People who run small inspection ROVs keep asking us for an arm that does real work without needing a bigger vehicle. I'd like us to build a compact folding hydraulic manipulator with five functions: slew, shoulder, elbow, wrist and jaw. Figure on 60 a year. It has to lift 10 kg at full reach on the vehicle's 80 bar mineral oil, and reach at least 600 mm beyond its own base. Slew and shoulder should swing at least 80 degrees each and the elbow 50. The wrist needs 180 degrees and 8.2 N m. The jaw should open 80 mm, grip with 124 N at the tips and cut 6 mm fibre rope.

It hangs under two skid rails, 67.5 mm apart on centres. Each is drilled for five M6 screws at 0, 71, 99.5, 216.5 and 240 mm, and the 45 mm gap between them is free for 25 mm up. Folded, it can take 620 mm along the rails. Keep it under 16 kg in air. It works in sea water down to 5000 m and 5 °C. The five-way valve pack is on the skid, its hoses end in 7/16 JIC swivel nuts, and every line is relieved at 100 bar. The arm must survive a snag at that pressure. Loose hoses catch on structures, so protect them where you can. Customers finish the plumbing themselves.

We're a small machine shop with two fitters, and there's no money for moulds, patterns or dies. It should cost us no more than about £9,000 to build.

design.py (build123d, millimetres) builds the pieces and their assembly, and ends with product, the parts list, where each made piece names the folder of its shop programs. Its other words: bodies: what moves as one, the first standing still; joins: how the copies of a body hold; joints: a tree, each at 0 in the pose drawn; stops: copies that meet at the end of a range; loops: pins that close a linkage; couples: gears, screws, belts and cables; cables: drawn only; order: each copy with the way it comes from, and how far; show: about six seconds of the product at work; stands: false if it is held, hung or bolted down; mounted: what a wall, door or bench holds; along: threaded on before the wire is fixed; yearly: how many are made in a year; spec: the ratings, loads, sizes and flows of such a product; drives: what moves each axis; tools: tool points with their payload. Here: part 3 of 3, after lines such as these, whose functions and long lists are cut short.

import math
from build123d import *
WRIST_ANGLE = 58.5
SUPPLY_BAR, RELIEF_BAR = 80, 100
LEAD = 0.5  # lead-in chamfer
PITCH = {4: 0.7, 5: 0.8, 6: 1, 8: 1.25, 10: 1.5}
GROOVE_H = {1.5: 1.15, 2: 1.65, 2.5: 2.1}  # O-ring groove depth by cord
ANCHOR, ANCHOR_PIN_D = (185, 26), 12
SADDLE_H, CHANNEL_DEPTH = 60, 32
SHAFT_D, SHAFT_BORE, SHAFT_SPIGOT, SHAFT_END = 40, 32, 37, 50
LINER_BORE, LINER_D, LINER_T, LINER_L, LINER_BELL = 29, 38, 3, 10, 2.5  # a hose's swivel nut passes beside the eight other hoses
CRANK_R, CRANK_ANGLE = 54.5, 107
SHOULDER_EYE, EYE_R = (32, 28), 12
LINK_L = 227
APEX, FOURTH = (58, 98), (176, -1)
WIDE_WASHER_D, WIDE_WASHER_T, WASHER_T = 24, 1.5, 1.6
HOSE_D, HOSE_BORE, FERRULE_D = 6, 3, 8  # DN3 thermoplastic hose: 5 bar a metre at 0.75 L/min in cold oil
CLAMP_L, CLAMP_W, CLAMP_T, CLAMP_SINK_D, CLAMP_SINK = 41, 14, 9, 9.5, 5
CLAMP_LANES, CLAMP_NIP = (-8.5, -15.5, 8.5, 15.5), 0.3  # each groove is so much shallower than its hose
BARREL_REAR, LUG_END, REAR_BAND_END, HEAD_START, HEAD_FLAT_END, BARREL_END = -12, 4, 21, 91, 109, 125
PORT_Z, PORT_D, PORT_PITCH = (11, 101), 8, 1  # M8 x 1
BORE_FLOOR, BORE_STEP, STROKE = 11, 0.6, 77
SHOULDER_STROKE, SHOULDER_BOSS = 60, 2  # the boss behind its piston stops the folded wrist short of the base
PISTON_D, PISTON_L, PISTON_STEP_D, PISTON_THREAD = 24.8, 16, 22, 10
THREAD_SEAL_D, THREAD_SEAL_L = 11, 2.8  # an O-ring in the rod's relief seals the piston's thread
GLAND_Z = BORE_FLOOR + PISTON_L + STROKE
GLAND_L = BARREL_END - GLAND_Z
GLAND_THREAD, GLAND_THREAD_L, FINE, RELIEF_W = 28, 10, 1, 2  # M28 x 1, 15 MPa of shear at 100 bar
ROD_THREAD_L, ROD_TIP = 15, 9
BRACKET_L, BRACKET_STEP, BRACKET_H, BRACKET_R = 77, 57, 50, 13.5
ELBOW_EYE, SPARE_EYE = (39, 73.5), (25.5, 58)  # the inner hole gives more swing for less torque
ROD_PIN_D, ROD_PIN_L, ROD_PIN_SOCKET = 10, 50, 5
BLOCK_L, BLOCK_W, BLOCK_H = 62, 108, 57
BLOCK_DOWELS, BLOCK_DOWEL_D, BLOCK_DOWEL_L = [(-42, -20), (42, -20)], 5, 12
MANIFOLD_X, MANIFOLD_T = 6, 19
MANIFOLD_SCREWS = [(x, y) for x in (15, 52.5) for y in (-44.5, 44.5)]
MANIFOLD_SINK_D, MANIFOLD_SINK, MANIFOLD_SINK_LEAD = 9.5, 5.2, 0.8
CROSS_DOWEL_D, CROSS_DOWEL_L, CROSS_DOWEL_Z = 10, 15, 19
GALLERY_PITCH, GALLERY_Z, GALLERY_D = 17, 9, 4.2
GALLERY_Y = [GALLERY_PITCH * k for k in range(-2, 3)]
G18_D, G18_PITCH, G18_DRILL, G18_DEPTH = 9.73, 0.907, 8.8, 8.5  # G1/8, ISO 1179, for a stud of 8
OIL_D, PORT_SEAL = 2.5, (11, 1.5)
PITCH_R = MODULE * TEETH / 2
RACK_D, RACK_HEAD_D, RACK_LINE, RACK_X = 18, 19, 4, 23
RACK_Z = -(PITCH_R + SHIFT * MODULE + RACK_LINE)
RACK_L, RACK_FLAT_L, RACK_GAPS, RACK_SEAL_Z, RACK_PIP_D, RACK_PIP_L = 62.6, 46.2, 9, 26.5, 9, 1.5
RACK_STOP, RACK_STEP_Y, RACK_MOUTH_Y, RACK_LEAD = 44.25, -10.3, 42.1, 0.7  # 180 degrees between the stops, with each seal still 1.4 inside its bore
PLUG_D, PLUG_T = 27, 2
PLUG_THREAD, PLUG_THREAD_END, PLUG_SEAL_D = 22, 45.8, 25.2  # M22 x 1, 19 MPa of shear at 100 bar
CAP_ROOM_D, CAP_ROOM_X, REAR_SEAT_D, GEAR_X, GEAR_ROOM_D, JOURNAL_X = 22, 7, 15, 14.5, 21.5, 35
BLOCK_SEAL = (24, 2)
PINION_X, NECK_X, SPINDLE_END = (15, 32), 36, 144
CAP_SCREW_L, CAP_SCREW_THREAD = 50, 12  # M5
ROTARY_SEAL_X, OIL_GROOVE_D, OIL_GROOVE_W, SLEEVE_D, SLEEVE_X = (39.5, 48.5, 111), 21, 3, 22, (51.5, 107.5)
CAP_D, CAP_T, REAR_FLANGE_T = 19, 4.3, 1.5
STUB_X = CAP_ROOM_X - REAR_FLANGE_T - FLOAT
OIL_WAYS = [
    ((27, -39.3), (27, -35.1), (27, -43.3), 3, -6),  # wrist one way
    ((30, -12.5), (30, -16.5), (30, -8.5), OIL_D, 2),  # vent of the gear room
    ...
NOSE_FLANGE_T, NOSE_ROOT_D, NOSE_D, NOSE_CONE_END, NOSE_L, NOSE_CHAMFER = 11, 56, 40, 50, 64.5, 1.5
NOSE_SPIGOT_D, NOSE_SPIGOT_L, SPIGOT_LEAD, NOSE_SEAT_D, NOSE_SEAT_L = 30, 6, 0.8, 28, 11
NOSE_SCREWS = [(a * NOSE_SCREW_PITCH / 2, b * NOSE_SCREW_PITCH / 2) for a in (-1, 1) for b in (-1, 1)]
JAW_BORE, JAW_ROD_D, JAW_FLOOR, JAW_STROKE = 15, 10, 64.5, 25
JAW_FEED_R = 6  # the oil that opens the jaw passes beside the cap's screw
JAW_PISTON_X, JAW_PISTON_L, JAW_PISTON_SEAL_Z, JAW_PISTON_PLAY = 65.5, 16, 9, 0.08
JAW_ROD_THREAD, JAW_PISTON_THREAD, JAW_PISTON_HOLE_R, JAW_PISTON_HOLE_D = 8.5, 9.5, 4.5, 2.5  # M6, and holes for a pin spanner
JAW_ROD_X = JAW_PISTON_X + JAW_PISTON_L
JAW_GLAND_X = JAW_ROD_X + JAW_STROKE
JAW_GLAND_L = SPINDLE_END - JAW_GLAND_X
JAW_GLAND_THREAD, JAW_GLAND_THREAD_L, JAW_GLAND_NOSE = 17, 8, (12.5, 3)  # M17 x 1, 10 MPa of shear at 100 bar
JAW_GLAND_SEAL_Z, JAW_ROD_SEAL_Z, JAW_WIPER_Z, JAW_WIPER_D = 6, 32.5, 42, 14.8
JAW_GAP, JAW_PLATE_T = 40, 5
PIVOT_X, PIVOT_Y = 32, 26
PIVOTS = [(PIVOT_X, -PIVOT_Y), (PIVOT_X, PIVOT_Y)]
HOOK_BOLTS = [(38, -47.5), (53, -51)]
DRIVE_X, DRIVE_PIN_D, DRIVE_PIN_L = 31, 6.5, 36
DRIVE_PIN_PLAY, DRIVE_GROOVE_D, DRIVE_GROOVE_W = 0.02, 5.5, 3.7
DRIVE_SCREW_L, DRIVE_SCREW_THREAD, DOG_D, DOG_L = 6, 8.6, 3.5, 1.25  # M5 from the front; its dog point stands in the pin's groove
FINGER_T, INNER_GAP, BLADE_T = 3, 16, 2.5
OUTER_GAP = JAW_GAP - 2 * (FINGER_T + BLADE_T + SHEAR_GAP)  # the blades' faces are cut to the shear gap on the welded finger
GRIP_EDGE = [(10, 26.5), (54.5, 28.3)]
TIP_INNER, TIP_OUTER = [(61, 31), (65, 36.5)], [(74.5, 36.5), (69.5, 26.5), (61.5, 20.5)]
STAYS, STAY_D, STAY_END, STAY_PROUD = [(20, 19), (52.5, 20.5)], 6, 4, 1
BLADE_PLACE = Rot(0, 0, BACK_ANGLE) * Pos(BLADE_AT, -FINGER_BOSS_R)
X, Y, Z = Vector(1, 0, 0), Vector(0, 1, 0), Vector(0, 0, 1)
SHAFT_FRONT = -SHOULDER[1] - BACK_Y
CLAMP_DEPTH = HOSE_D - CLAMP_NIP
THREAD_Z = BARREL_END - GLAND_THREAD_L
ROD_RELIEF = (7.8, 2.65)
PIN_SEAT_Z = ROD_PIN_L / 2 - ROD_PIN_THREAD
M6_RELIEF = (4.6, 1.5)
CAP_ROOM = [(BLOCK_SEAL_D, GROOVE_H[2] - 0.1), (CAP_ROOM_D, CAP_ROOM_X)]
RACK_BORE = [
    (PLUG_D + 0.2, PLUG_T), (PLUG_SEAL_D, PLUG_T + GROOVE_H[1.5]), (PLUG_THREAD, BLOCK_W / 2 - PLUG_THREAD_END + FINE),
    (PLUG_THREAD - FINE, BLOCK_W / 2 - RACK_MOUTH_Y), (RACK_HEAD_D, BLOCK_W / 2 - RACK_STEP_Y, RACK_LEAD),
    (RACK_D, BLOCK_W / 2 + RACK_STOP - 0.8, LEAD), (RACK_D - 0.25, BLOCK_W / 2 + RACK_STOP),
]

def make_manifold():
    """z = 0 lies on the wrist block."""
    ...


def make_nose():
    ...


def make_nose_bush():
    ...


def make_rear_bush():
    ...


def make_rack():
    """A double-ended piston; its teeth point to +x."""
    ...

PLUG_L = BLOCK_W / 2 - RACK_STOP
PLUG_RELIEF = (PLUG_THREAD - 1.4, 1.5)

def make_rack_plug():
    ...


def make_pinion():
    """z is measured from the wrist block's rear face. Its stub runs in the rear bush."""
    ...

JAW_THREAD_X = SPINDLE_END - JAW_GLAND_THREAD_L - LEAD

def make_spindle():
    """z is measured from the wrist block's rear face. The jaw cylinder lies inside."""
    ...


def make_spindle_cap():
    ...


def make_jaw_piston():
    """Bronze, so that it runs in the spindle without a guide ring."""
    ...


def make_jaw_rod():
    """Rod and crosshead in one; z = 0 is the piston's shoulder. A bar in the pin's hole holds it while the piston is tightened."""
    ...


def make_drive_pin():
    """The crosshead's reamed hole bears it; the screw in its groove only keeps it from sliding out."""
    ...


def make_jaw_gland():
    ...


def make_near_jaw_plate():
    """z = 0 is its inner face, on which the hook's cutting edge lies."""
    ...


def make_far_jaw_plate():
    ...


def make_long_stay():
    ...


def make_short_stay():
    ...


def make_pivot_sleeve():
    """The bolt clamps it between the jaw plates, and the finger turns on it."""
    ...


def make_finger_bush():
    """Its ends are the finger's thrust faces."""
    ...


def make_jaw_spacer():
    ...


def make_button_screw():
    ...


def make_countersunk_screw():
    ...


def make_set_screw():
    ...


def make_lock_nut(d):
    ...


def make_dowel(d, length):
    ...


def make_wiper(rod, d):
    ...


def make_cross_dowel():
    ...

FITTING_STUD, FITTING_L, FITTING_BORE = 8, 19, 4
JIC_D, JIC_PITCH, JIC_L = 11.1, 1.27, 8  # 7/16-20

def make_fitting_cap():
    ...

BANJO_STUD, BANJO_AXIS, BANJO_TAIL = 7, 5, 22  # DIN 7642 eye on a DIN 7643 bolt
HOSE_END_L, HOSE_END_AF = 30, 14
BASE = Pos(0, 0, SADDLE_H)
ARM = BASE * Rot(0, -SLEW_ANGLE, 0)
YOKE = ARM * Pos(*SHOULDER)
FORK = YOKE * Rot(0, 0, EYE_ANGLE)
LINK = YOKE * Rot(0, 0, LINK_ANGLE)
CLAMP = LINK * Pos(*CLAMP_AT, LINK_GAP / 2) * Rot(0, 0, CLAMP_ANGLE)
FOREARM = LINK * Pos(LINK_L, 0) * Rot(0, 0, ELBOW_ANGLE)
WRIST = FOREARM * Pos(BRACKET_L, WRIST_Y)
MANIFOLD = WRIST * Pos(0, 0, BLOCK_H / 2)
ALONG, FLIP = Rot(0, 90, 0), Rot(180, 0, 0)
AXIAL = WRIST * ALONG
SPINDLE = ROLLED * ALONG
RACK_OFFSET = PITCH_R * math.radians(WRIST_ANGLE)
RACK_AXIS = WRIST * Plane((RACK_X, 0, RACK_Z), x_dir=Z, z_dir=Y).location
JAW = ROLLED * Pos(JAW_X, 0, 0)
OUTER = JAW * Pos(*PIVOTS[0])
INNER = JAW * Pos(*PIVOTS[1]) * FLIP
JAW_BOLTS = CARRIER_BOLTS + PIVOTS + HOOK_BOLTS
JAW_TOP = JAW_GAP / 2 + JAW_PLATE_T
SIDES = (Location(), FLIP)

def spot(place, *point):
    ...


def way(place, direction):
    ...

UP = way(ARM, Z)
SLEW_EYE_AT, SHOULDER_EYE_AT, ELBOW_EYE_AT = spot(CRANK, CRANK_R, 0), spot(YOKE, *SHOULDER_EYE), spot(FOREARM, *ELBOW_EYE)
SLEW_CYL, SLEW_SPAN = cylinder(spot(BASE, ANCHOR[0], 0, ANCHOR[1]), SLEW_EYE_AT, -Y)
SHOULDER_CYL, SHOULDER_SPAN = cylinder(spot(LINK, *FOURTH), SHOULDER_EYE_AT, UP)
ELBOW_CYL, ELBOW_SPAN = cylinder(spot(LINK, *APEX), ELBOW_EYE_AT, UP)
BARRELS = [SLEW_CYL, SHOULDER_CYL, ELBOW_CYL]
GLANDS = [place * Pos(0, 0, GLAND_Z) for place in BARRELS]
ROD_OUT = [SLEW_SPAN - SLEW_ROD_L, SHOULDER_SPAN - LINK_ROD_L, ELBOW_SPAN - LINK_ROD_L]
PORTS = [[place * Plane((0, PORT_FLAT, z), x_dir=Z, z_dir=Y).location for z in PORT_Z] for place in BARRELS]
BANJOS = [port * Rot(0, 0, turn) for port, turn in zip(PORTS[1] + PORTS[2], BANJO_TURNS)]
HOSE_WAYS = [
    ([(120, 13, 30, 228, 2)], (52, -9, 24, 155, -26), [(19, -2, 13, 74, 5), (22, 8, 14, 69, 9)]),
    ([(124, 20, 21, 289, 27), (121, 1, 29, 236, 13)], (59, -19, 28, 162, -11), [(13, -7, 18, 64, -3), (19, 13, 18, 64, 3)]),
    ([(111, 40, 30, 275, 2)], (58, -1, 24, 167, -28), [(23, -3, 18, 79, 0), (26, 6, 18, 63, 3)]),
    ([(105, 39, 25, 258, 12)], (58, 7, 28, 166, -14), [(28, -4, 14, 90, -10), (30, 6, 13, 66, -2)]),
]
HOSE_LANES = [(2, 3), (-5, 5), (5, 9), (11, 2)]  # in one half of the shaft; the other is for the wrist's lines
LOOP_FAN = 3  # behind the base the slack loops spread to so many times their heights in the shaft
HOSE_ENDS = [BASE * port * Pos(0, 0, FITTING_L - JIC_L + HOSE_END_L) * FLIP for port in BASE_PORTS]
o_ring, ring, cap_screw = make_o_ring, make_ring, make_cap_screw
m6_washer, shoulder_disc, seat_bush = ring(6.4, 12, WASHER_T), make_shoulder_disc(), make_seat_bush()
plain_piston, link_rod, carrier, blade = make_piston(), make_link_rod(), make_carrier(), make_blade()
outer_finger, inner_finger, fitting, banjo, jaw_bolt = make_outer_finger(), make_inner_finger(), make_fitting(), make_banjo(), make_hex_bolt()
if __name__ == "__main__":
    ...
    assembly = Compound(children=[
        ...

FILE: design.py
        *[WRIST * Pos(-BLOCK_DOWEL_L / 2, y, z) * ALONG * make_dowel(BLOCK_DOWEL_D, BLOCK_DOWEL_L) for y, z in BLOCK_DOWELS],  # Block dowel
        AXIAL * Pos(0, 0, CAP_ROOM[0][1] / 2) * o_ring(*BLOCK_SEAL),  # Block seal-1
        AXIAL * Pos(0, 0, CAP_ROOM_X) * make_rear_bush(),  # Rear bush-1
        RACK_AXIS * Pos(0, 0, RACK_OFFSET) * make_rack(),  # Rack-1
        RACK_AXIS * Pos(0, 0, RACK_OFFSET - RACK_SEAL_Z) * o_ring(14.5, 2),  # Rack seal-1
        RACK_AXIS * Pos(0, 0, RACK_OFFSET + RACK_SEAL_Z) * o_ring(15.5, 2),  # Rack head seal-1
        RACK_AXIS * Pos(0, 0, RACK_STOP) * make_rack_plug(),  # Rack plug-1
        RACK_AXIS * Pos(0, 0, BLOCK_W / 2 - PLUG_T - GROOVE_H[1.5] / 2) * o_ring(22, 1.5),  # Plug seal-1
        MANIFOLD * make_manifold(),  # Manifold-1
        *[MANIFOLD * Pos(*centre, GROOVE_H[1.5] / 2) * o_ring(*PORT_SEAL) for centre, *_ in OIL_WAYS],  # Port seal
        *[WRIST * Pos(x, y, CROSS_DOWEL_Z) * Rot(90, 0, 0) * make_cross_dowel() for x, y in MANIFOLD_SCREWS],  # Cross dowel
        *[MANIFOLD * Pos(x, y, MANIFOLD_T - MANIFOLD_SINK) * cap_screw(5, 25) for x, y in MANIFOLD_SCREWS],  # Manifold screw
        *[MANIFOLD * Pos(MANIFOLD_X, y, GALLERY_Z) * Rot(0, -90, 0) * fitting for y in GALLERY_Y],  # Fitting
        *[MANIFOLD * Pos(MANIFOLD_X - FITTING_L, y, GALLERY_Z) * Rot(0, -90, 0) * make_fitting_cap() for y in GALLERY_Y],  # Fitting cap
        *[MANIFOLD * Pos(BLOCK_L, y, GALLERY_Z) * ALONG * ring(5.7, 10, 1) for y in GALLERY_Y],  # Plug washer
        *[MANIFOLD * Pos(BLOCK_L + 1, y, GALLERY_Z) * ALONG * make_button_screw() for y in GALLERY_Y],  # Gallery plug
        AXIAL * Pos(0, 0, BLOCK_L) * make_nose(),  # Nose-1
        AXIAL * Pos(0, 0, BLOCK_L - NOSE_SPIGOT_L / 2) * o_ring(27.5, 1.5),  # Nose seal-1
        AXIAL * Pos(0, 0, BLOCK_L + NOSE_L) * FLIP * make_nose_bush(),  # Nose bush-1
        *[AXIAL * Pos(*p, BLOCK_L + NOSE_FLANGE_T) * cap_screw(5, 20) for p in NOSE_SCREWS],  # Nose screw
        SPINDLE * make_spindle(),  # Spindle-1
        SPINDLE * make_pinion(),  # Pinion-1
        SPINDLE * Pos(0, 0, ROTARY_SEAL_X[0]) * o_ring(19.5, 2),  # Rear rotary seal-1
        *[SPINDLE * Pos(0, 0, x) * o_ring(20.5, 2) for x in ROTARY_SEAL_X[1:]],  # Rotary seal
        SPINDLE * Pos(0, 0, STUB_X - CAP_T) * make_spindle_cap(),  # Spindle cap-1
        SPINDLE * Pos(0, 0, STUB_X - CAP_T) * FLIP * make_countersunk_screw(),  # Cap screw-1
        SPINDLE * Pos(0, 0, JAW_PISTON_X) * make_jaw_piston(),  # Jaw piston-1
        SPINDLE * Pos(0, 0, JAW_PISTON_X + JAW_PISTON_SEAL_Z) * o_ring(11.5, 2),  # Jaw piston seal-1
        SPINDLE * Pos(0, 0, JAW_ROD_X) * make_jaw_rod(),  # Jaw rod-1
        SPINDLE * Pos(0, 0, JAW_GLAND_X) * make_jaw_gland(),  # Jaw gland-1
        SPINDLE * Pos(0, 0, JAW_GLAND_X + JAW_GLAND_SEAL_Z) * o_ring(12.5, 1.5),  # Jaw gland seal-1
        SPINDLE * Pos(0, 0, JAW_GLAND_X + JAW_ROD_SEAL_Z) * o_ring(9.5, 2),  # Jaw rod seal-1
        SPINDLE * Pos(0, 0, JAW_GLAND_X + JAW_WIPER_Z) * make_wiper(JAW_ROD_D, JAW_WIPER_D),  # Jaw wiper-1
        JAW * Pos(DRIVE_X + DRIVE_GROOVE_D / 2 + DRIVE_SCREW_L, 0, 0) * ALONG * make_set_screw(),  # Drive screw-1
        JAW * Pos(DRIVE_X, 0) * make_drive_pin(),  # Drive pin-1
        *[JAW * side * carrier for side in SIDES],  # Carrier
        JAW * Pos(0, 0, JAW_GAP / 2) * make_near_jaw_plate(),  # Near jaw plate-1
        JAW * FLIP * Pos(0, 0, JAW_GAP / 2) * make_far_jaw_plate(),  # Far jaw plate-1
        *[JAW * Pos(*p) * make_jaw_spacer() for p in HOOK_BOLTS],  # Jaw spacer
        *[OUTER * Pos(0, 0, z) * outer_finger for z in (OUTER_GAP / 2, -OUTER_GAP / 2 - FINGER_T)],  # Outer finger
        *[OUTER * BLADE_PLACE * Rot(0, turn, 0) * Pos(0, 0, OUTER_GAP / 2 + FINGER_T) * blade for turn in (0, 180)],  # Blade
        *[OUTER * Pos(*p) * make_long_stay() for p in STAYS],  # Long stay
        *[INNER * Pos(0, 0, z) * inner_finger for z in (-INNER_GAP / 2 - FINGER_T, INNER_GAP / 2)],  # Inner finger
        *[INNER * Pos(*p) * make_short_stay() for p in STAYS],  # Short stay
        *[place * make_finger_bush() for place in (OUTER, INNER)],  # Finger bush
        *[JAW * Pos(*p) * make_pivot_sleeve() for p in PIVOTS],  # Pivot sleeve
        *[JAW * Pos(*p, JAW_TOP + WASHER_T) * jaw_bolt for p in JAW_BOLTS],  # Jaw bolt
        *[JAW * Pos(*p) * side * Pos(0, 0, JAW_TOP) * m6_washer for side in SIDES for p in JAW_BOLTS],  # Jaw washer
        *[JAW * Pos(*p) * FLIP * Pos(0, 0, JAW_TOP + WASHER_T) * make_lock_nut(6) for p in JAW_BOLTS],  # Jaw nut
    ])


# ---------------------------------------------------------------- Product


def xyz(v):
    return [float(c) for c in v]


def copies(name, *numbers):
    return [f"{name}-{k}" for k in numbers]


def every(name, count):
    return copies(name, *range(1, count + 1))


SHUT = BORE_FLOOR + PISTON_L
STROKES = [(SHUT, STROKE), (SHUT + SHOULDER_BOSS, SHOULDER_STROKE), (SHUT, STROKE)]
STROKE_RANGES = [[round(shut - out, 2), round(shut + stroke - out, 2)] for out, (shut, stroke) in zip(ROD_OUT, STROKES)]
# Each cylinder's triangle: hinge to barrel pin, hinge to rod pin, pin to pin
TRIANGLES = [
    (math.hypot(*ANCHOR), CRANK_R, SLEW_SPAN),
    (math.hypot(*FOURTH), math.hypot(*SHOULDER_EYE), SHOULDER_SPAN),
    (math.dist(APEX, (LINK_L, 0)), math.hypot(*ELBOW_EYE), ELBOW_SPAN),
]


def swing(anchor, eye, span, travel):
    """The degrees by which a hinge turns when its cylinder extends so far."""
    angle = lambda length: math.degrees(math.acos((anchor**2 + eye**2 - length**2) / (2 * anchor * eye)))
    return round(angle(span + travel) - angle(span), 2)


SLEW_RANGE, SHOULDER_RANGE, ELBOW_RANGE = [[swing(*triangle, end) for end in ends] for triangle, ends in zip(TRIANGLES, STROKE_RANGES)]
WRIST_RANGE = [-90 - WRIST_ANGLE, 90 - WRIST_ANGLE]
FORWARD, ACROSS, JAW_UP = way(WRIST, X), way(WRIST, Y), way(JAW, Z)
NAMES = ["slew", "shoulder", "elbow"]
ROD_NAMES, PISTON_NAMES = ["Slew rod-1", "Link rod-1", "Link rod-2"], ["Piston-1", "Shoulder piston-1", "Piston-2"]
PIVOT_BUSH_NAMES = [every("Anchor bush", 2), copies("Cylinder bush", 1, 2), copies("Cylinder bush", 3, 4)]
PORT_NAMES = [every("Port cap", 2), copies("Banjo", 1, 2), copies("Banjo", 3, 4)]
EYE_NAMES = [["Crank pin-1", "Crank clip-1"], [], ["Eye bush-1"]]

ALUMINIUM, STAINLESS, ACETAL, BRONZE = "aluminium 6061-T6", "stainless steel 316", "acetal (POM)", "phosphor bronze"
HARD_STAINLESS = "stainless steel 420"  # only for the gears, which lie in oil
ANODISED, EPOXY, BRIGHT, BLACK, WHITE = "#1c1c20 anodised", "black paint", "stainless steel", "black plastic", "white plastic"
MADE = {
    (ALUMINIUM, ANODISED): ["Saddle", "Near plate", "Far plate", "Barrel", "Gland", "Elbow bracket", "Wrist block", "Manifold", "Nose"],
    ("HDPE", "#262628 plastic"): ["Side plate", "Lower side plate"],
    (ACETAL, BLACK): ["Slew bush", "Hose liner", "Hose guide", "Hose clamp", "Elbow disc", "Nose bush", "Rear bush"],
    (ACETAL, WHITE): ["Anchor bush", "Rod collar", "Elbow collar", "Cylinder bush"],
    (BRONZE, "bronze"): ["Jaw piston", "Jaw gland", "Finger bush"],
    (HARD_STAINLESS, BRIGHT): ["Rack", "Pinion"],
    (STAINLESS, EPOXY): [
        "Slew shaft", "Yoke back", "Yoke cheek", "Yoke post", "Yoke boss", "Carrier", "Near jaw plate", "Far jaw plate",
        "Outer finger", "Inner finger", "Blade", "Long stay", "Short stay", "Jaw spacer", "Guard floor", "Guard wall"],
    (STAINLESS, BRIGHT): [
        "Anchor pin", "Crank arm", "Crank pin", "Yoke pin", "Rod pin", "Frame", "Link pin", "Elbow pin", "Slew rod", "Link rod", "Piston", "Shoulder piston",
        "Seat bush", "Small seat bush", "Rack plug", "Spindle", "Spindle cap", "Jaw rod", "Drive pin", "Pivot sleeve"],
}


def thread(male, d, start, end, pitch=None):
    return {"male": male, "d": d, "pitch": pitch or PITCH[d], "from": xyz(start), "to": xyz(end)}


def axial(male, d, start, end, pitch=None):
    return thread(male, d, (0, 0, start), (0, 0, end), pitch)


def steel(name, **more):
    return {"bought": name, "material": STAINLESS, "finish": BRIGHT, **more}


def wrapped(size, grams):
    return {"bought": f"PTFE-lined wrapped bush {size}", "material": BRONZE, "finish": "bronze", "grams": grams}


def seal(name):
    return {"bought": name, "material": "rubber NBR", "finish": "black rubber"}


def hard_seal(name):
    """For a sliding seal with a gap of 0.05 to 0.1 behind it, into which the usual 70 Shore would extrude."""
    return seal(name) | {"material": "rubber NBR 90 Shore A"}

ADAPTOR, ADAPTOR_STUD = "straight adaptor G1/8 to 7/16 JIC with captive seal, 350 bar", axial(True, G18_D, 0, -FITTING_STUD, G18_PITCH)
pieces = {name: {"folder": name.lower().replace(" ", "_"), "material": material, "finish": finish} for (material, finish), names in MADE.items() for name in names}
pieces |= {
    "White shoulder disc": {"folder": "shoulder_disc", "material": ACETAL, "finish": WHITE},
    "Black shoulder disc": {"folder": "shoulder_disc", "material": ACETAL, "finish": BLACK},
    "Base screw": steel("ISO4762 M6x60"),
    "Guard screw": steel("ISO4762 M5x12"),
    "Base dowel": steel("ISO2338 6x16"),
    "Bush dowel": steel("ISO2338 6x16"),
    "Anchor washer": steel("ISO7089 M8"),
    "Anchor nut": steel("ISO7040 M8"),
    "Crank bush": wrapped("8x10x6", 1),
    "Crank clip": steel("DIN6799 6", flexible=True),
    "Circlip": steel("circlip DIN 471 12x1", grams=0.5, flexible=True),
    "Wide washer": steel("penny washer 6.4 x 24 x 1.5", grams=5),
    "Link washer": steel("ISO7089 M6"),
    "Elbow washer": steel("washer DIN 9021 M8", grams=6),
    "Link screw": steel("ISO4762 M6x16"),
    "Elbow screw": steel("ISO4762 M8x20"),
    "Gland bush": wrapped("16x18x12", 5),
    "Eye bush": wrapped("10x12x10", 3),
    "Guide ring": {"bought": "split PTFE piston guide ring 25x21.9x2.5", "material": "PTFE", "finish": "brown plastic", "grams": 1, "flexible": True},
    "Thread seal": seal("ORING 7.5x2"),
    "Gland seal": seal("ORING 21x2"),
    "Rod seal": hard_seal("ORING 15.5x2.5"),
    "Wiper": seal("rod wiper 16x20.8x3.7"),
    "Piston seal": hard_seal("ORING 20.5x2.5"),
    "Block seal": seal("ORING 24x2"),
    "Rack seal": seal("ORING 14.5x2"),
    "Rack head seal": seal("ORING 15.5x2"),
    "Plug seal": seal("ORING 22x1.5"),
    "Port seal": seal("ORING 11x1.5"),
    "Nose seal": seal("ORING 27.5x1.5"),
    "Rear rotary seal": hard_seal("ORING 19.5x2"),
    "Rotary seal": hard_seal("ORING 20.5x2"),
    "Jaw piston seal": hard_seal("ORING 11.5x2"),
    "Jaw gland seal": seal("ORING 12.5x1.5"),
    "Jaw rod seal": seal("ORING 9.5x2"),
    "Jaw wiper": seal("rod wiper 10x14.8x3.7"),
    "Port cap": {"bought": "threaded dust plug M8x1", "material": "LDPE", "finish": "#e0201c plastic", "grams": 1, "threads": [axial(True, PORT_D, 0, -4, PORT_PITCH)]},
    "Base cap": {"bought": "threaded dust plug G1/8", "material": "LDPE", "finish": "#e0201c plastic", "grams": 1, "threads": [axial(True, G18_D, 0, -4, G18_PITCH)]},
    "Fitting cap": {"bought": "push-in dust plug for 7/16 JIC", "material": "LDPE", "finish": "#e0201c plastic", "grams": 0.5},
    "Banjo": steel("banjo hose fitting M8x1 with bolt and bonded seals, 250 bar", grams=20, threads=[axial(True, PORT_D, 0, -BANJO_STUD, PORT_PITCH)]),
    "Hose end": steel("swaged hose end, 7/16 JIC swivel, 250 bar", grams=15, threads=[axial(False, JIC_D, HOSE_END_L, HOSE_END_L - JIC_L, JIC_PITCH)]),
    "Hose screw": steel("ISO4762 M5x12"),
    "Fitting": steel(ADAPTOR, grams=20, threads=[ADAPTOR_STUD]),
    "Base fitting": steel(ADAPTOR, grams=20, threads=[ADAPTOR_STUD, axial(True, JIC_D, FITTING_L - JIC_L, FITTING_L, JIC_PITCH)]),
    "Block screw": steel("ISO4762 M6x65"),
    "Block dowel": steel("ISO2338 5x12"),
    "Cross dowel": steel("cross dowel nut M5, 10 x 15", grams=8, threads=[thread(False, 5, (0, -CROSS_DOWEL_D / 2, 0), (0, CROSS_DOWEL_D / 2, 0))]),
    "Manifold screw": steel("ISO4762 M5x25"),
    "Plug washer": steel("bonded seal washer M5", grams=0.5),
    "Gallery plug": steel("ISO7380 M5x8"),
    "Nose screw": steel("ISO4762 M5x20"),
    "Cap screw": steel(f"ISO10642 M5x{CAP_SCREW_L}"),
    "Drive screw": steel("dog point set screw ISO 4028 M5x6", grams=0.6, threads=[axial(True, 5, 0, DOG_L - DRIVE_SCREW_L)]),
    "Jaw washer": steel("ISO7089 M6"),
    "Jaw bolt": steel("ISO4017 M6x65"),
    "Jaw nut": steel("ISO7040 M6"),
}
# Threads by which made pieces screw together
for name, threads in {
    "Barrel": [axial(False, GLAND_THREAD, BARREL_END, THREAD_Z, FINE)],
    "Gland": [axial(True, GLAND_THREAD, THREAD_Z - GLAND_Z + LEAD, GLAND_L - RELIEF_W, FINE)],
    "Piston": [axial(False, PISTON_THREAD, 0, PISTON_L - THREAD_SEAL_L)],
    "Shoulder piston": [axial(False, PISTON_THREAD, -SHOULDER_BOSS, PISTON_L - THREAD_SEAL_L)],
    "Slew rod": [axial(True, PISTON_THREAD, -ROD_THREAD_L, -ROD_RELIEF[1])],
    "Link rod": [axial(True, PISTON_THREAD, -ROD_THREAD_L, -ROD_RELIEF[1])],
    "Rod pin": [axial(True, 6, -ROD_PIN_L / 2, -PIN_SEAT_Z - M6_RELIEF[1])],
    "Elbow bracket": [thread(False, 6, (*eye, -PIN_SEAT_Z), (*eye, -BRACKET_H / 2)) for eye in (ELBOW_EYE, SPARE_EYE)],
    "Wrist block": [thread(False, PLUG_THREAD, (RACK_X, BLOCK_W / 2 - RACK_BORE[1][1], RACK_Z), (RACK_X, PLUG_THREAD_END, RACK_Z), FINE)],
    "Rack plug": [axial(True, PLUG_THREAD, PLUG_THREAD_END - RACK_STOP, PLUG_L - PLUG_T - PLUG_RELIEF[1], FINE)],
    "Spindle": [axial(False, JAW_GLAND_THREAD, SPINDLE_END, JAW_THREAD_X, FINE)],
    "Jaw gland": [axial(True, JAW_GLAND_THREAD, JAW_GLAND_L - JAW_GLAND_THREAD_L, JAW_GLAND_L - 1.5, FINE)],
    "Jaw rod": [axial(True, 6, -JAW_ROD_THREAD, -M6_RELIEF[1])],
    "Jaw piston": [axial(False, 6, JAW_PISTON_L, JAW_PISTON_L - JAW_PISTON_THREAD)],
}.items():
    pieces[name]["threads"] = threads


def put(names, direction=None, travel=None, **more):
    step = {"put": [names] if isinstance(names, str) else names, **more}
    return step | ({"from": xyz(direction), "travel": travel} if direction else {})


def group(name, *order):
    return {"group": name, "steps": list(order)}


def cylinder_order(k):
    n, out, pivot, ports = k + 1, way(BARRELS[k], Z), way(BARRELS[k], X), way(BARRELS[k], Y)
    name = NAMES[k]
    return [
        group(f"{name} gland", put(f"Gland-{n}"), put(f"Gland bush-{n}", -out, 15), put(f"Rod seal-{n}", out, 15), put(f"Wiper-{n}", out, 10), put(f"Gland seal-{n}", -out, 10)),
        group(f"{name} piston", put(PISTON_NAMES[k]), put(f"Piston seal-{n}", -out, 12), put(f"Guide ring-{n}", out, 35)),
        group(f"{name} rod", put(ROD_NAMES[k]), *[put(EYE_NAMES[k], pivot, 20)] * (name == "elbow"), put(f"@{name} gland", -out, 120),
              put(f"Thread seal-{n}", -out, 20), put(f"@{name} piston", -out, 45)),
        group(f"{name} cylinder", put(f"Barrel-{n}"), put(f"@{name} rod", out, 125), put(PIVOT_BUSH_NAMES[k][0], -pivot, 22), put(PIVOT_BUSH_NAMES[k][1], pivot, 22),
              put(PORT_NAMES[k], ports, 12)),
    ]


def jaw_nuts(*numbers):
    return [put(copies("Jaw washer", *[k + len(JAW_BOLTS) for k in numbers]), -JAW_UP, 18), put(copies("Jaw nut", *numbers), -JAW_UP, 18)]


def jaw_bolts(*numbers):
    """All six are drawn tight once the last is in."""
    return [put(copies("Jaw washer", *numbers), JAW_UP, 5), put(copies("Jaw bolt", *numbers), JAW_UP, 70), *jaw_nuts(*numbers)]


def hose(k):
    """From a banjo's tail through the clamp on the link and the guide in the yoke, on through the hollow shaft, and round a slack loop to its port in the saddle."""
    before, after, in_guide = HOSE_WAYS[k]
    (x, z), end = HOSE_LANES[k], HOSE_ENDS[k].position

    def through(body, place, row):
        *point, heading, climb = row
        return [body, xyz(spot(place, *point)), xyz(way(place * Rot(0, 0, heading) * Rot(0, -climb, 0), X))]

    return {"d": HOSE_D, "finish": "black rubber", "through": [
        ["shoulder barrel" if k < 2 else "elbow barrel", xyz(spot(BANJOS[k], BANJO_TAIL, 0, BANJO_AXIS)), xyz(way(BANJOS[k], X))],
        *[through("link", LINK, row) for row in before],
        *[through("link", CLAMP, (side * CLAMP_W / 2, CLAMP_LANES[k], -CLAMP_DEPTH / 2, 180, 0)) for side in (1, -1)],
        through("link", LINK, after),
        *[through("yoke", FORK, row) for row in in_guide],
        *[["yoke", xyz(spot(ARM, x, y, z)), xyz(Y)] for y in (LINER_L + LINER_T - SHAFT_FRONT, SHAFT_END + LINER_T)],
        ["base", [end.X / 2, end.Y + end.X / 2, (SADDLE_H + end.Z) / 2 + LOOP_FAN * z], xyz(X)],
        ["base", xyz(end), xyz(-Y)],
    ]}


YOKE_PARTS = ["Slew shaft-1", "Yoke back-1", *every("Yoke cheek", 2), "Yoke post-1", *every("Yoke boss", 2)]
CRANK_PARTS = ["Crank arm-1", "Crank bush-1"]
SEAT_BUSH_NAMES = {"Side plate-1": [*copies("Seat bush", 1, 2, 3), "Small seat bush-1"], "Lower side plate-1": [*copies("Seat bush", 4, 5, 6), "Small seat bush-2"]}
# From each port to the room that it fills
OIL_FLOWS = [(spot(ports[0], 0, 0, -5), spot(place, 0, -8, BORE_FLOOR + 4)) for place, ports in zip(BARRELS, PORTS)]
OIL_FLOWS += [(spot(ports[1], 0, 0, -5), spot(place, 0, -11.8, GLAND_Z - 2)) for place, ports in zip(BARRELS, PORTS)]
OIL_FLOWS += [(spot(MANIFOLD, 0, y, GALLERY_Z), room) for y, room in zip(GALLERY_Y, (
    spot(RACK_AXIS, 0, 0, 5 - RACK_STOP), spot(WRIST, 30, 0, -8.5), spot(SPINDLE, 0, JAW_FEED_R, JAW_FLOOR - 2), spot(SPINDLE, 0, 6.3, JAW_GLAND_X - 10), spot(RACK_AXIS, 0, 0, RACK_STOP - 2)))]

product = {
    "name": "Five-function hydraulic ROV manipulator",
    "yearly": 60,
    "pieces": pieces,
    "bodies": {
        "base": ["Saddle-1"],
        # The yoke pin and the crank pin are free to turn between their clips; they are listed with the yoke and the slew rod
        "yoke": [*YOKE_PARTS, *CRANK_PARTS, *every("Hose liner", 2), *every("Rod collar", 2), "Yoke pin-1", *every("Circlip", 2), "White shoulder disc-1", "Black shoulder disc-1",
                 "Hose guide-1", "Hose screw-1"],
        "link": ["Side plate-1", "Lower side plate-1", *every("Seat bush", 6), *every("Small seat bush", 2), *every("Frame", 2), *every("Link pin", 3), "Elbow pin-1",
                 *every("Wide washer", 4), *every("Link washer", 2), *every("Elbow washer", 2), *every("Link screw", 6), *every("Elbow screw", 2), "Hose clamp-1", "Hose screw-2"],
        "forearm": [
            "Elbow bracket-1", "Elbow disc-1", "Elbow collar-1", "Rod pin-1", "Wrist block-1", *every("Block screw", 4), *every("Block dowel", 2), "Block seal-1",
            "Rear bush-1", "Rack plug-1", "Plug seal-1", "Manifold-1", *every("Port seal", 5), *every("Cross dowel", 4), *every("Manifold screw", 4), *every("Fitting", 5),
            *every("Fitting cap", 5), *every("Plug washer", 5), *every("Gallery plug", 5), "Nose-1", "Nose seal-1", "Nose bush-1", *every("Nose screw", 4)],
        "rack": ["Rack-1", "Rack seal-1", "Rack head seal-1"],
        "hand": [
            "Spindle-1", "Pinion-1", "Rear rotary seal-1", *every("Rotary seal", 2), "Spindle cap-1", "Cap screw-1", "Jaw gland-1", "Jaw gland seal-1", "Jaw rod seal-1", "Jaw wiper-1", *every("Carrier", 2),
            "Near jaw plate-1", "Far jaw plate-1", *every("Jaw spacer", 2), *every("Pivot sleeve", 2), *every("Jaw washer", 12), *every("Jaw bolt", 6), *every("Jaw nut", 6)],
        "jaw rod": ["Jaw piston-1", "Jaw piston seal-1", "Jaw rod-1", "Drive pin-1", "Drive screw-1"],
        "outer finger": [*every("Outer finger", 2), *every("Blade", 2), *every("Long stay", 2), "Finger bush-1"],
        "inner finger": [*every("Inner finger", 2), *every("Short stay", 2), "Finger bush-2"],
        **{f"{name} barrel": [f"{part}-{k + 1}" for part in ("Barrel", "Gland", "Gland bush", "Gland seal", "Rod seal", "Wiper")] + PIVOT_BUSH_NAMES[k] + PORT_NAMES[k]
           for k, name in enumerate(NAMES)},
        **{f"{name} rod": [ROD_NAMES[k], PISTON_NAMES[k], *EYE_NAMES[k], *[f"{part}-{k + 1}" for part in ("Piston seal", "Guide ring", "Thread seal")]] for k, name in enumerate(NAMES)},
    },
    "joins": [
        # TIG welds
        *[[name, "Yoke back-1", "weld"] for name in ("Slew shaft-1", *every("Yoke cheek", 2))],
        *[["Yoke post-1", name, "weld"] for name in every("Yoke cheek", 2)],
        *[[f"Yoke boss-{k}", f"Yoke cheek-{k}", "weld"] for k in (1, 2)],
        ["Crank arm-1", "Slew shaft-1", "weld"],
        ["Guard wall-1", "Guard floor-1", "weld"],
        *[[stay, plate, "weld"] for stay in every("Long stay", 2) for plate in every("Outer finger", 2)],
        *[[stay, plate, "weld"] for stay in every("Short stay", 2) for plate in every("Inner finger", 2)],
        *[[f"Blade-{k}", f"Outer finger-{k}", "weld"] for k in (1, 2)],
        # Pressed bushes and pins
        *[[name, "Saddle-1", "press"] for name in every("Base dowel", 4) + every("Bush dowel", 2)],
        *[[name, "Elbow bracket-1", "press"] for name in every("Block dowel", 2)],
        *[[name, "Yoke post-1", "press"] for name in ("White shoulder disc-1", "Black shoulder disc-1")],
        *[[name, "Elbow bracket-1", "press"] for name in ("Elbow disc-1", "Elbow collar-1")],
        *[[name, f"Barrel-{k + 1}", "press"] for k in range(3) for name in PIVOT_BUSH_NAMES[k]],
        *[[f"Gland bush-{k}", f"Gland-{k}", "press"] for k in (1, 2, 3)],
        *[[f"Rod collar-{k}", f"Yoke boss-{k}", "press"] for k in (1, 2)],
        *[[name, "Slew shaft-1", "snap"] for name in every("Hose liner", 2)],
        *[[name, plate, "press"] for plate, names in SEAT_BUSH_NAMES.items() for name in names],
        ["Crank bush-1", "Crank arm-1", "press"], ["Eye bush-1", "Link rod-2", "press"],
        *[[f"Fitting cap-{k}", f"Fitting-{k}", "press"] for k in range(1, 6)],
        *[["Finger bush-1", name, "press"] for name in every("Outer finger", 2)],
        *[["Finger bush-2", name, "press"] for name in every("Inner finger", 2)],
        ["Rear bush-1", "Wrist block-1", "press"], ["Nose bush-1", "Nose-1", "press"],
    ],
    "joints": [
        {"name": "slew", "type": "hinge", "on": "base", "moves": "yoke", "at": xyz(BASE.position), "axis": xyz(-Y), "range": SLEW_RANGE},
        {"name": "shoulder", "type": "hinge", "on": "yoke", "moves": "link", "at": xyz(LINK.position), "axis": xyz(-UP), "range": SHOULDER_RANGE},
        {"name": "elbow", "type": "hinge", "on": "link", "moves": "forearm", "at": xyz(FOREARM.position), "axis": xyz(-UP), "range": ELBOW_RANGE},
        {"name": "wrist", "type": "hinge", "on": "forearm", "moves": "hand", "at": xyz(spot(WRIST, BLOCK_L, 0, 0)), "axis": xyz(FORWARD), "range": WRIST_RANGE},
        {"name": "jaw", "type": "slide", "on": "hand", "moves": "jaw rod", "at": xyz(JAW.position), "axis": xyz(FORWARD), "range": [0, JAW_STROKE]},
        {"name": "rack", "type": "slide", "on": "forearm", "moves": "rack", "at": xyz(RACK_AXIS.position), "axis": xyz(ACROSS),
         "range": [round(side * (RACK_STOP - RACK_L / 2) - RACK_OFFSET, 2) for side in (-1, 1)]},
        {"name": "outer finger", "type": "hinge", "on": "hand", "moves": "outer finger", "at": xyz(OUTER.position), "axis": xyz(-JAW_UP), "range": [0, 45]},
        {"name": "inner finger", "type": "hinge", "on": "hand", "moves": "inner finger", "at": xyz(INNER.position), "axis": xyz(JAW_UP), "range": [0, 45]},
        *[{"name": f"{name} swivel", "type": "hinge", "on": on, "moves": f"{name} barrel", "at": xyz(place.position), "axis": xyz(way(place, X)), "range": [-12, 12]}
          for name, on, place in zip(NAMES, ("base", "link", "link"), BARRELS)],
        *[{"name": f"{name} stroke", "type": "slide", "on": f"{name} barrel", "moves": f"{name} rod", "at": xyz(GLANDS[k].position), "axis": xyz(way(BARRELS[k], Z)),
           "range": STROKE_RANGES[k]} for k, name in enumerate(NAMES)],
    ],
    "loops": [
        {"between": ["slew rod", "yoke"], "at": xyz(SLEW_EYE_AT), "axis": xyz(Y)},
        {"between": ["shoulder rod", "yoke"], "at": xyz(SHOULDER_EYE_AT), "axis": xyz(UP)},
        {"between": ["elbow rod", "forearm"], "at": xyz(ELBOW_EYE_AT), "axis": xyz(UP)},
        *[{"between": [finger, "jaw rod"], "type": "slot", "at": xyz(spot(JAW, DRIVE_X, 0)), "axis": xyz(JAW_UP), "along": xyz(way(JAW, Y))} for finger in ("outer finger", "inner finger")],
    ],
    "couples": [{"follows": "wrist", "drive": "rack", "ratio": round(math.degrees(1 / PITCH_R), 4), "between": ["Pinion-1", "Rack-1"]}],
    "stops": [
        *[{"joint": name, "at": limits[end], "between": [PISTON_NAMES[k], f"{part}-{k + 1}"]}
          for k, (name, limits) in enumerate(zip(NAMES, (SLEW_RANGE, SHOULDER_RANGE, ELBOW_RANGE))) for end, part in enumerate(("Barrel", "Gland"))],
        {"joint": "wrist", "at": WRIST_RANGE[0], "between": ["Rack-1", "Wrist block-1"]},
        {"joint": "wrist", "at": WRIST_RANGE[1], "between": ["Rack-1", "Rack plug-1"]},
        {"joint": "jaw", "at": 0, "between": ["Long stay-2", "Inner finger-1"]},
        {"joint": "jaw", "at": JAW_STROKE, "between": ["Jaw piston-1", "Jaw gland-1"]},
    ],
    # At 80 bar a 25 x 16 cylinder pushes 3.9 kN and pulls 2.3 kN, less a tenth for the seals. All three lift by pushing; slew and elbow are rated by their weaker pull.
    # At their least levers the hinges get: slew 74 N m (35 mm), shoulder 84 N m (24 mm), elbow 150 N m (71 mm).
    # The rack's small end gives 2.04 kN and 16.8 N m. Its seals, its sliding and the spindle's bushes take two fifths, or half when worn dry, which leaves 8.2 N m at the wrist.
    # The 15 x 10 jaw piston pulls 0.79 kN, 124 N at each tip after friction.
    # Speeds are at 0.75 L/min, the wrist's and jaw's throttled.
    "drives": [
        {"joint": "slew stroke", "by": ["Barrel-1", "Piston-1"], "rated": 2100, "peak": 2300, "speed": 25},
        {"joint": "shoulder stroke", "by": ["Barrel-2", "Shoulder piston-1"], "rated": 3500, "peak": 3900, "speed": 25},
        {"joint": "elbow stroke", "by": ["Barrel-3", "Piston-2"], "rated": 2100, "peak": 2300, "speed": 25},
        {"joint": "rack", "by": ["Wrist block-1", "Rack-1"], "rated": 1650, "peak": 2030, "speed": 13},
        {"joint": "jaw", "by": ["Spindle-1", "Jaw piston-1"], "rated": 700, "peak": 785, "speed": 25},
    ],
    "tools": [{"on": "Outer finger-1", "at": xyz(spot(JAW, PIVOT_X + GRIP_EDGE[1][0], 0)), "payload_kg": 10}],
    # Supply: mineral oil, 80 bar, 0.5 to 6 L/min, from the power unit and five-way valve pack on the vehicle's skid. The arm has no electrics.
    # With the power off the valves centre and the trapped oil holds every joint.
    # Each of the pack's ten service ports has its own 100 bar relief to tank and a make-up check from tank, on the arm's side of the spool.
    # The two sides of a piston differ in area, so the side that is squeezed spills to tank and the other fills from it: no line can pass 100 bar.
    # A knock, a snag or a stronger joint makes a cylinder give way at 4.9 kN inward or 2.9 kN outward; hoses and their ends are rated 250 bar.
    #   slew: valve 1, to the two M8 x 1 ports of the base cylinder, capped as delivered
    #   shoulder: valve 2, to two ports in the saddle, capped as delivered, and on by hoses 1 and 2 through the hollow shaft
    #   elbow: valve 3, to the saddle's other two ports, and on by hoses 3 and 4
    #   wrist: valve 4, to the manifold's two outer fittings, capped as delivered
    #   jaw: valve 5, to the third and fourth fittings; the second vents the gear room to the compensator; all capped as delivered
    # The wrist's and jaw's lines are laid on the vehicle: in a free bow over the elbow bracket with 80 mm of slack, between the barrels, under the shoulder's rod and out through the shaft.
    # The clamp on the link takes any pull off the banjos. The shoulder's swing draws 20 to 50 mm through the acetal guide and liners, from the slack loops behind the base.
    # Each hose is threaded with its swivel nut on, and can be changed alone once guard, clamp and guide are off.
    "cables": [hose(k) for k in range(len(BANJOS))],
    "order": [
        *cylinder_order(0), *cylinder_order(1), *cylinder_order(2),
        group("yoke weldment", put("Yoke back-1"), put("Slew shaft-1", Y, 20), put("Crank arm-1", Y, 60),
              group("yoke fork", put("Yoke cheek-2"), put(["Yoke post-1", "Yoke boss-2"], UP, 10),
                    group("upper cheek", put("Yoke cheek-1"), put("Yoke boss-1", -UP, 10)), put("@upper cheek", UP, 10)),
              put("@yoke fork", -Y, 15)),
        group("outer finger", put("Outer finger-2"), put("Blade-2", -JAW_UP, 10), put(every("Long stay", 2), JAW_UP, 10), put("Outer finger-1", JAW_UP, 10),
              put("Blade-1", JAW_UP, 10), put("Finger bush-1", JAW_UP, 45), put("Pivot sleeve-1", JAW_UP, 45)),
        group("inner finger", put("Inner finger-2"), put(every("Short stay", 2), JAW_UP, 10), put("Inner finger-1", JAW_UP, 10), put("Finger bush-2", JAW_UP, 40),
              put("Pivot sleeve-2", JAW_UP, 45)),
        group("rack", put("Rack-1"), put("Rack seal-1", -ACROSS, 10), put("Rack head seal-1", ACROSS, 10)),
        group("jaw piston", put("Jaw piston-1"), put("Jaw piston seal-1", -FORWARD, 14)),
        group("jaw gland", put("Jaw gland-1"), put("Jaw rod seal-1", FORWARD, 16), put("Jaw wiper-1", FORWARD, 8), put("Jaw gland seal-1", -FORWARD, 12)),
        group("jaw rod", put("Jaw rod-1"), put("@jaw gland", -FORWARD, 85), put("@jaw piston", -FORWARD, 12)),
        group("spindle", put("Spindle-1"), put("Rotary seal-1", -FORWARD, 50), put("Rear rotary seal-1", -FORWARD, 40), put("Rotary seal-2", FORWARD, 40), put("@jaw rod", FORWARD, 85),
              put("Pinion-1", -FORWARD, 12)),
        group("near jaw half", put("Carrier-1"), put("Near jaw plate-1", JAW_UP, 15), put(copies("Jaw washer", 1, 2), JAW_UP, 5), put(copies("Jaw bolt", 1, 2), JAW_UP, 70)),
        group("nose", put("Nose-1"), put("Nose bush-1", FORWARD, 15), put("Nose seal-1", -FORWARD, 8)),
        group("manifold", put("Manifold-1"), put(every("Port seal", 5), -UP, 5), put(every("Plug washer", 5), FORWARD, 5), put(every("Gallery plug", 5), FORWARD, 12),
              put(copies("Fitting", 1, 3, 5), -FORWARD, 12), put(copies("Fitting", 2, 4), -FORWARD, 30), put(every("Fitting cap", 5), -FORWARD, 10)),
        group("bracket", put("Elbow bracket-1"), put("Elbow disc-1", -UP, 22), put("Elbow collar-1", UP, 22), put(every("Block dowel", 2), FORWARD, 10)),
        group("forearm", put("Wrist block-1"), put("Rear bush-1", -FORWARD, 18), put("@rack", ACROSS, 85), put("Plug seal-1", ACROSS, 8), put("Rack plug-1", ACROSS, 18),
              put("@spindle", FORWARD, 62), put("Spindle cap-1", -FORWARD, 10), put("Cap screw-1", -FORWARD, 55), put("Block seal-1", -FORWARD, 5),
              put(copies("Cross dowel", 1, 3), -ACROSS, 22), put(copies("Cross dowel", 2, 4), ACROSS, 22), put("@manifold", UP, 15), put(every("Manifold screw", 4), UP, 35),
              put("@bracket", -FORWARD, 15), put(every("Block screw", 4), FORWARD, 80), put("@nose", FORWARD, 115), put(every("Nose screw", 4), FORWARD, 25),
              put("@near jaw half", JAW_UP, 70), put("Carrier-2", -JAW_UP, 45), put("Far jaw plate-1", -JAW_UP, 25), *jaw_nuts(1, 2),
              put("@inner finger", way(JAW, Y), 50), *jaw_bolts(4), put("@outer finger", -way(JAW, Y), 75), *jaw_bolts(3),
              put(every("Jaw spacer", 2), -way(JAW, Y), 20), *jaw_bolts(5, 6), put("Drive pin-1", JAW_UP, 50), put("Drive screw-1", FORWARD, 80),
              put("@elbow cylinder", -way(ELBOW_CYL, Z), 50), put("Rod pin-1", UP, 55)),
        group("yoke", put("@yoke weldment"), put("Hose liner-1", path=[xyz(-Y * 12), xyz(way(YOKE, -X) * 60)]),
              put("White shoulder disc-1", -UP, 22), put("Black shoulder disc-1", UP, 22),
              *[put(f"Rod collar-{k}", path=[xyz(inward * 14), xyz(way(YOKE, X) * 30)]) for k, inward in ((1, -UP), (2, UP))],
              put("@shoulder cylinder", -way(SHOULDER_CYL, Z), 40), put("Yoke pin-1", UP, 60), put("Circlip-1", UP, 6), put("Circlip-2", -UP, 6),
              put("Crank bush-1", Y, 10), put("Hose liner-2", Y, 15),
              put("Hose guide-1", path=[xyz(way(FORK, Y) * 21.5), xyz(way(YOKE, -X) * 45)]), put("Hose screw-1", UP, 16)),
        group("upper plate", put("Side plate-1"), put(SEAT_BUSH_NAMES["Side plate-1"], -UP, 20), put("Hose clamp-1", -UP, 5), put("Hose screw-2", -UP, 15)),
        group("lower plate", put("Lower side plate-1"), put(SEAT_BUSH_NAMES["Lower side plate-1"], UP, 20)),
        group("loop guard", put("Guard floor-1"), put("Guard wall-1", Z, 20)),
        group("arm", put("@lower plate"), put([*every("Link pin", 3), "Elbow pin-1"], UP, 25), put("Frame-2", -UP, 10),
              put([*copies("Wide washer", 2, 4), "Link washer-2", "Elbow washer-2"], -UP, 5), put([*copies("Link screw", 2, 4, 6), "Elbow screw-2"], -UP, 25),
              put("@yoke", UP, 90), put("@forearm", UP, 90), put("@upper plate", UP, 25), put("Frame-1", UP, 10),
              put([*copies("Wide washer", 1, 3), "Link washer-1", "Elbow washer-1"], UP, 5), put([*copies("Link screw", 1, 3, 5), "Elbow screw-1"], UP, 25),
              put("@slew cylinder", -way(SLEW_CYL, Z), 40), put("Crank pin-1", -Y, 25), put("Crank clip-1", way(SLEW_CYL, Y), 14)),
        put("Saddle-1"), put(every("Base fitting", 4), Y, 12), put(every("Base cap", 4), -Y, 8),
        put(every("Base dowel", 4) + every("Bush dowel", 2), Z, 20), put(copies("Slew bush", 1, 3), Z, 30), put("@arm", Z, 70), put(copies("Slew bush", 2, 4), Z, 30),
        put(["Near plate-1", "Far plate-1"], Z, 75), put(every("Base screw", 6), -Z, 80),
        put("Anchor pin-1", Y, 110), put("Anchor washer-1", -Y, 14), put("Anchor nut-1", -Y, 14), put("Anchor washer-2", Y, 14), put("Anchor nut-2", Y, 14),
        put(every("Hose end", 4), Y, 20),
        put("@loop guard", Y, 180), put(every("Guard screw", 4), Y, 20),
    ],
    "show": [
        {"move": dict(zip(("slew stroke", "shoulder stroke", "elbow stroke", "rack", "jaw"), pose)), "seconds": seconds}
        for *pose, seconds in (
            (0, 30, 20, 0, JAW_STROKE, 1.2),
            (-50, 40, 40, -17, JAW_STROKE, 1.6),
            (-50, 40, 40, -17, 2, 0.7),
            (9, 24, -17, 3, 2, 1.6),
            (0, 0, 0, 0, 0, 1.2),
        )
    ],
    "stands": False,
    "mounted": ["Near plate-1", "Far plate-1"],  # bolted under two rails of the vehicle's skid
    "spec": {
        "grams": 14640,
        "mates": [["Manifold-1", "G1/8"], ["Barrel-1", "M8x1"], ["Near plate-1", "M6"], ["Far plate-1", "M6"]],
        "loads": [*[{"in": name, "bar": RELIEF_BAR} for name in (*every("Barrel", 3), "Wrist block-1", "Spindle-1")], {"joint": "wrist", "newton_metres": 8.2}],
        "work": [
            {"drive": "rack", "by": "fluid", "out": "wrist", "travel": 180, "newtons": 8200, "rated": 2030},
            {"drive": "jaw", "by": "fluid", "out": "outer finger", "travel": 44, "newtons": 124 * TIP_INNER[1][0], "rated": 785},
        ],
        "flows": [{"of": "mineral oil", "bar": SUPPLY_BAR, "in": xyz(mouth), "out": xyz(room), "bore": 2} for mouth, room in OIL_FLOWS],
    },
}
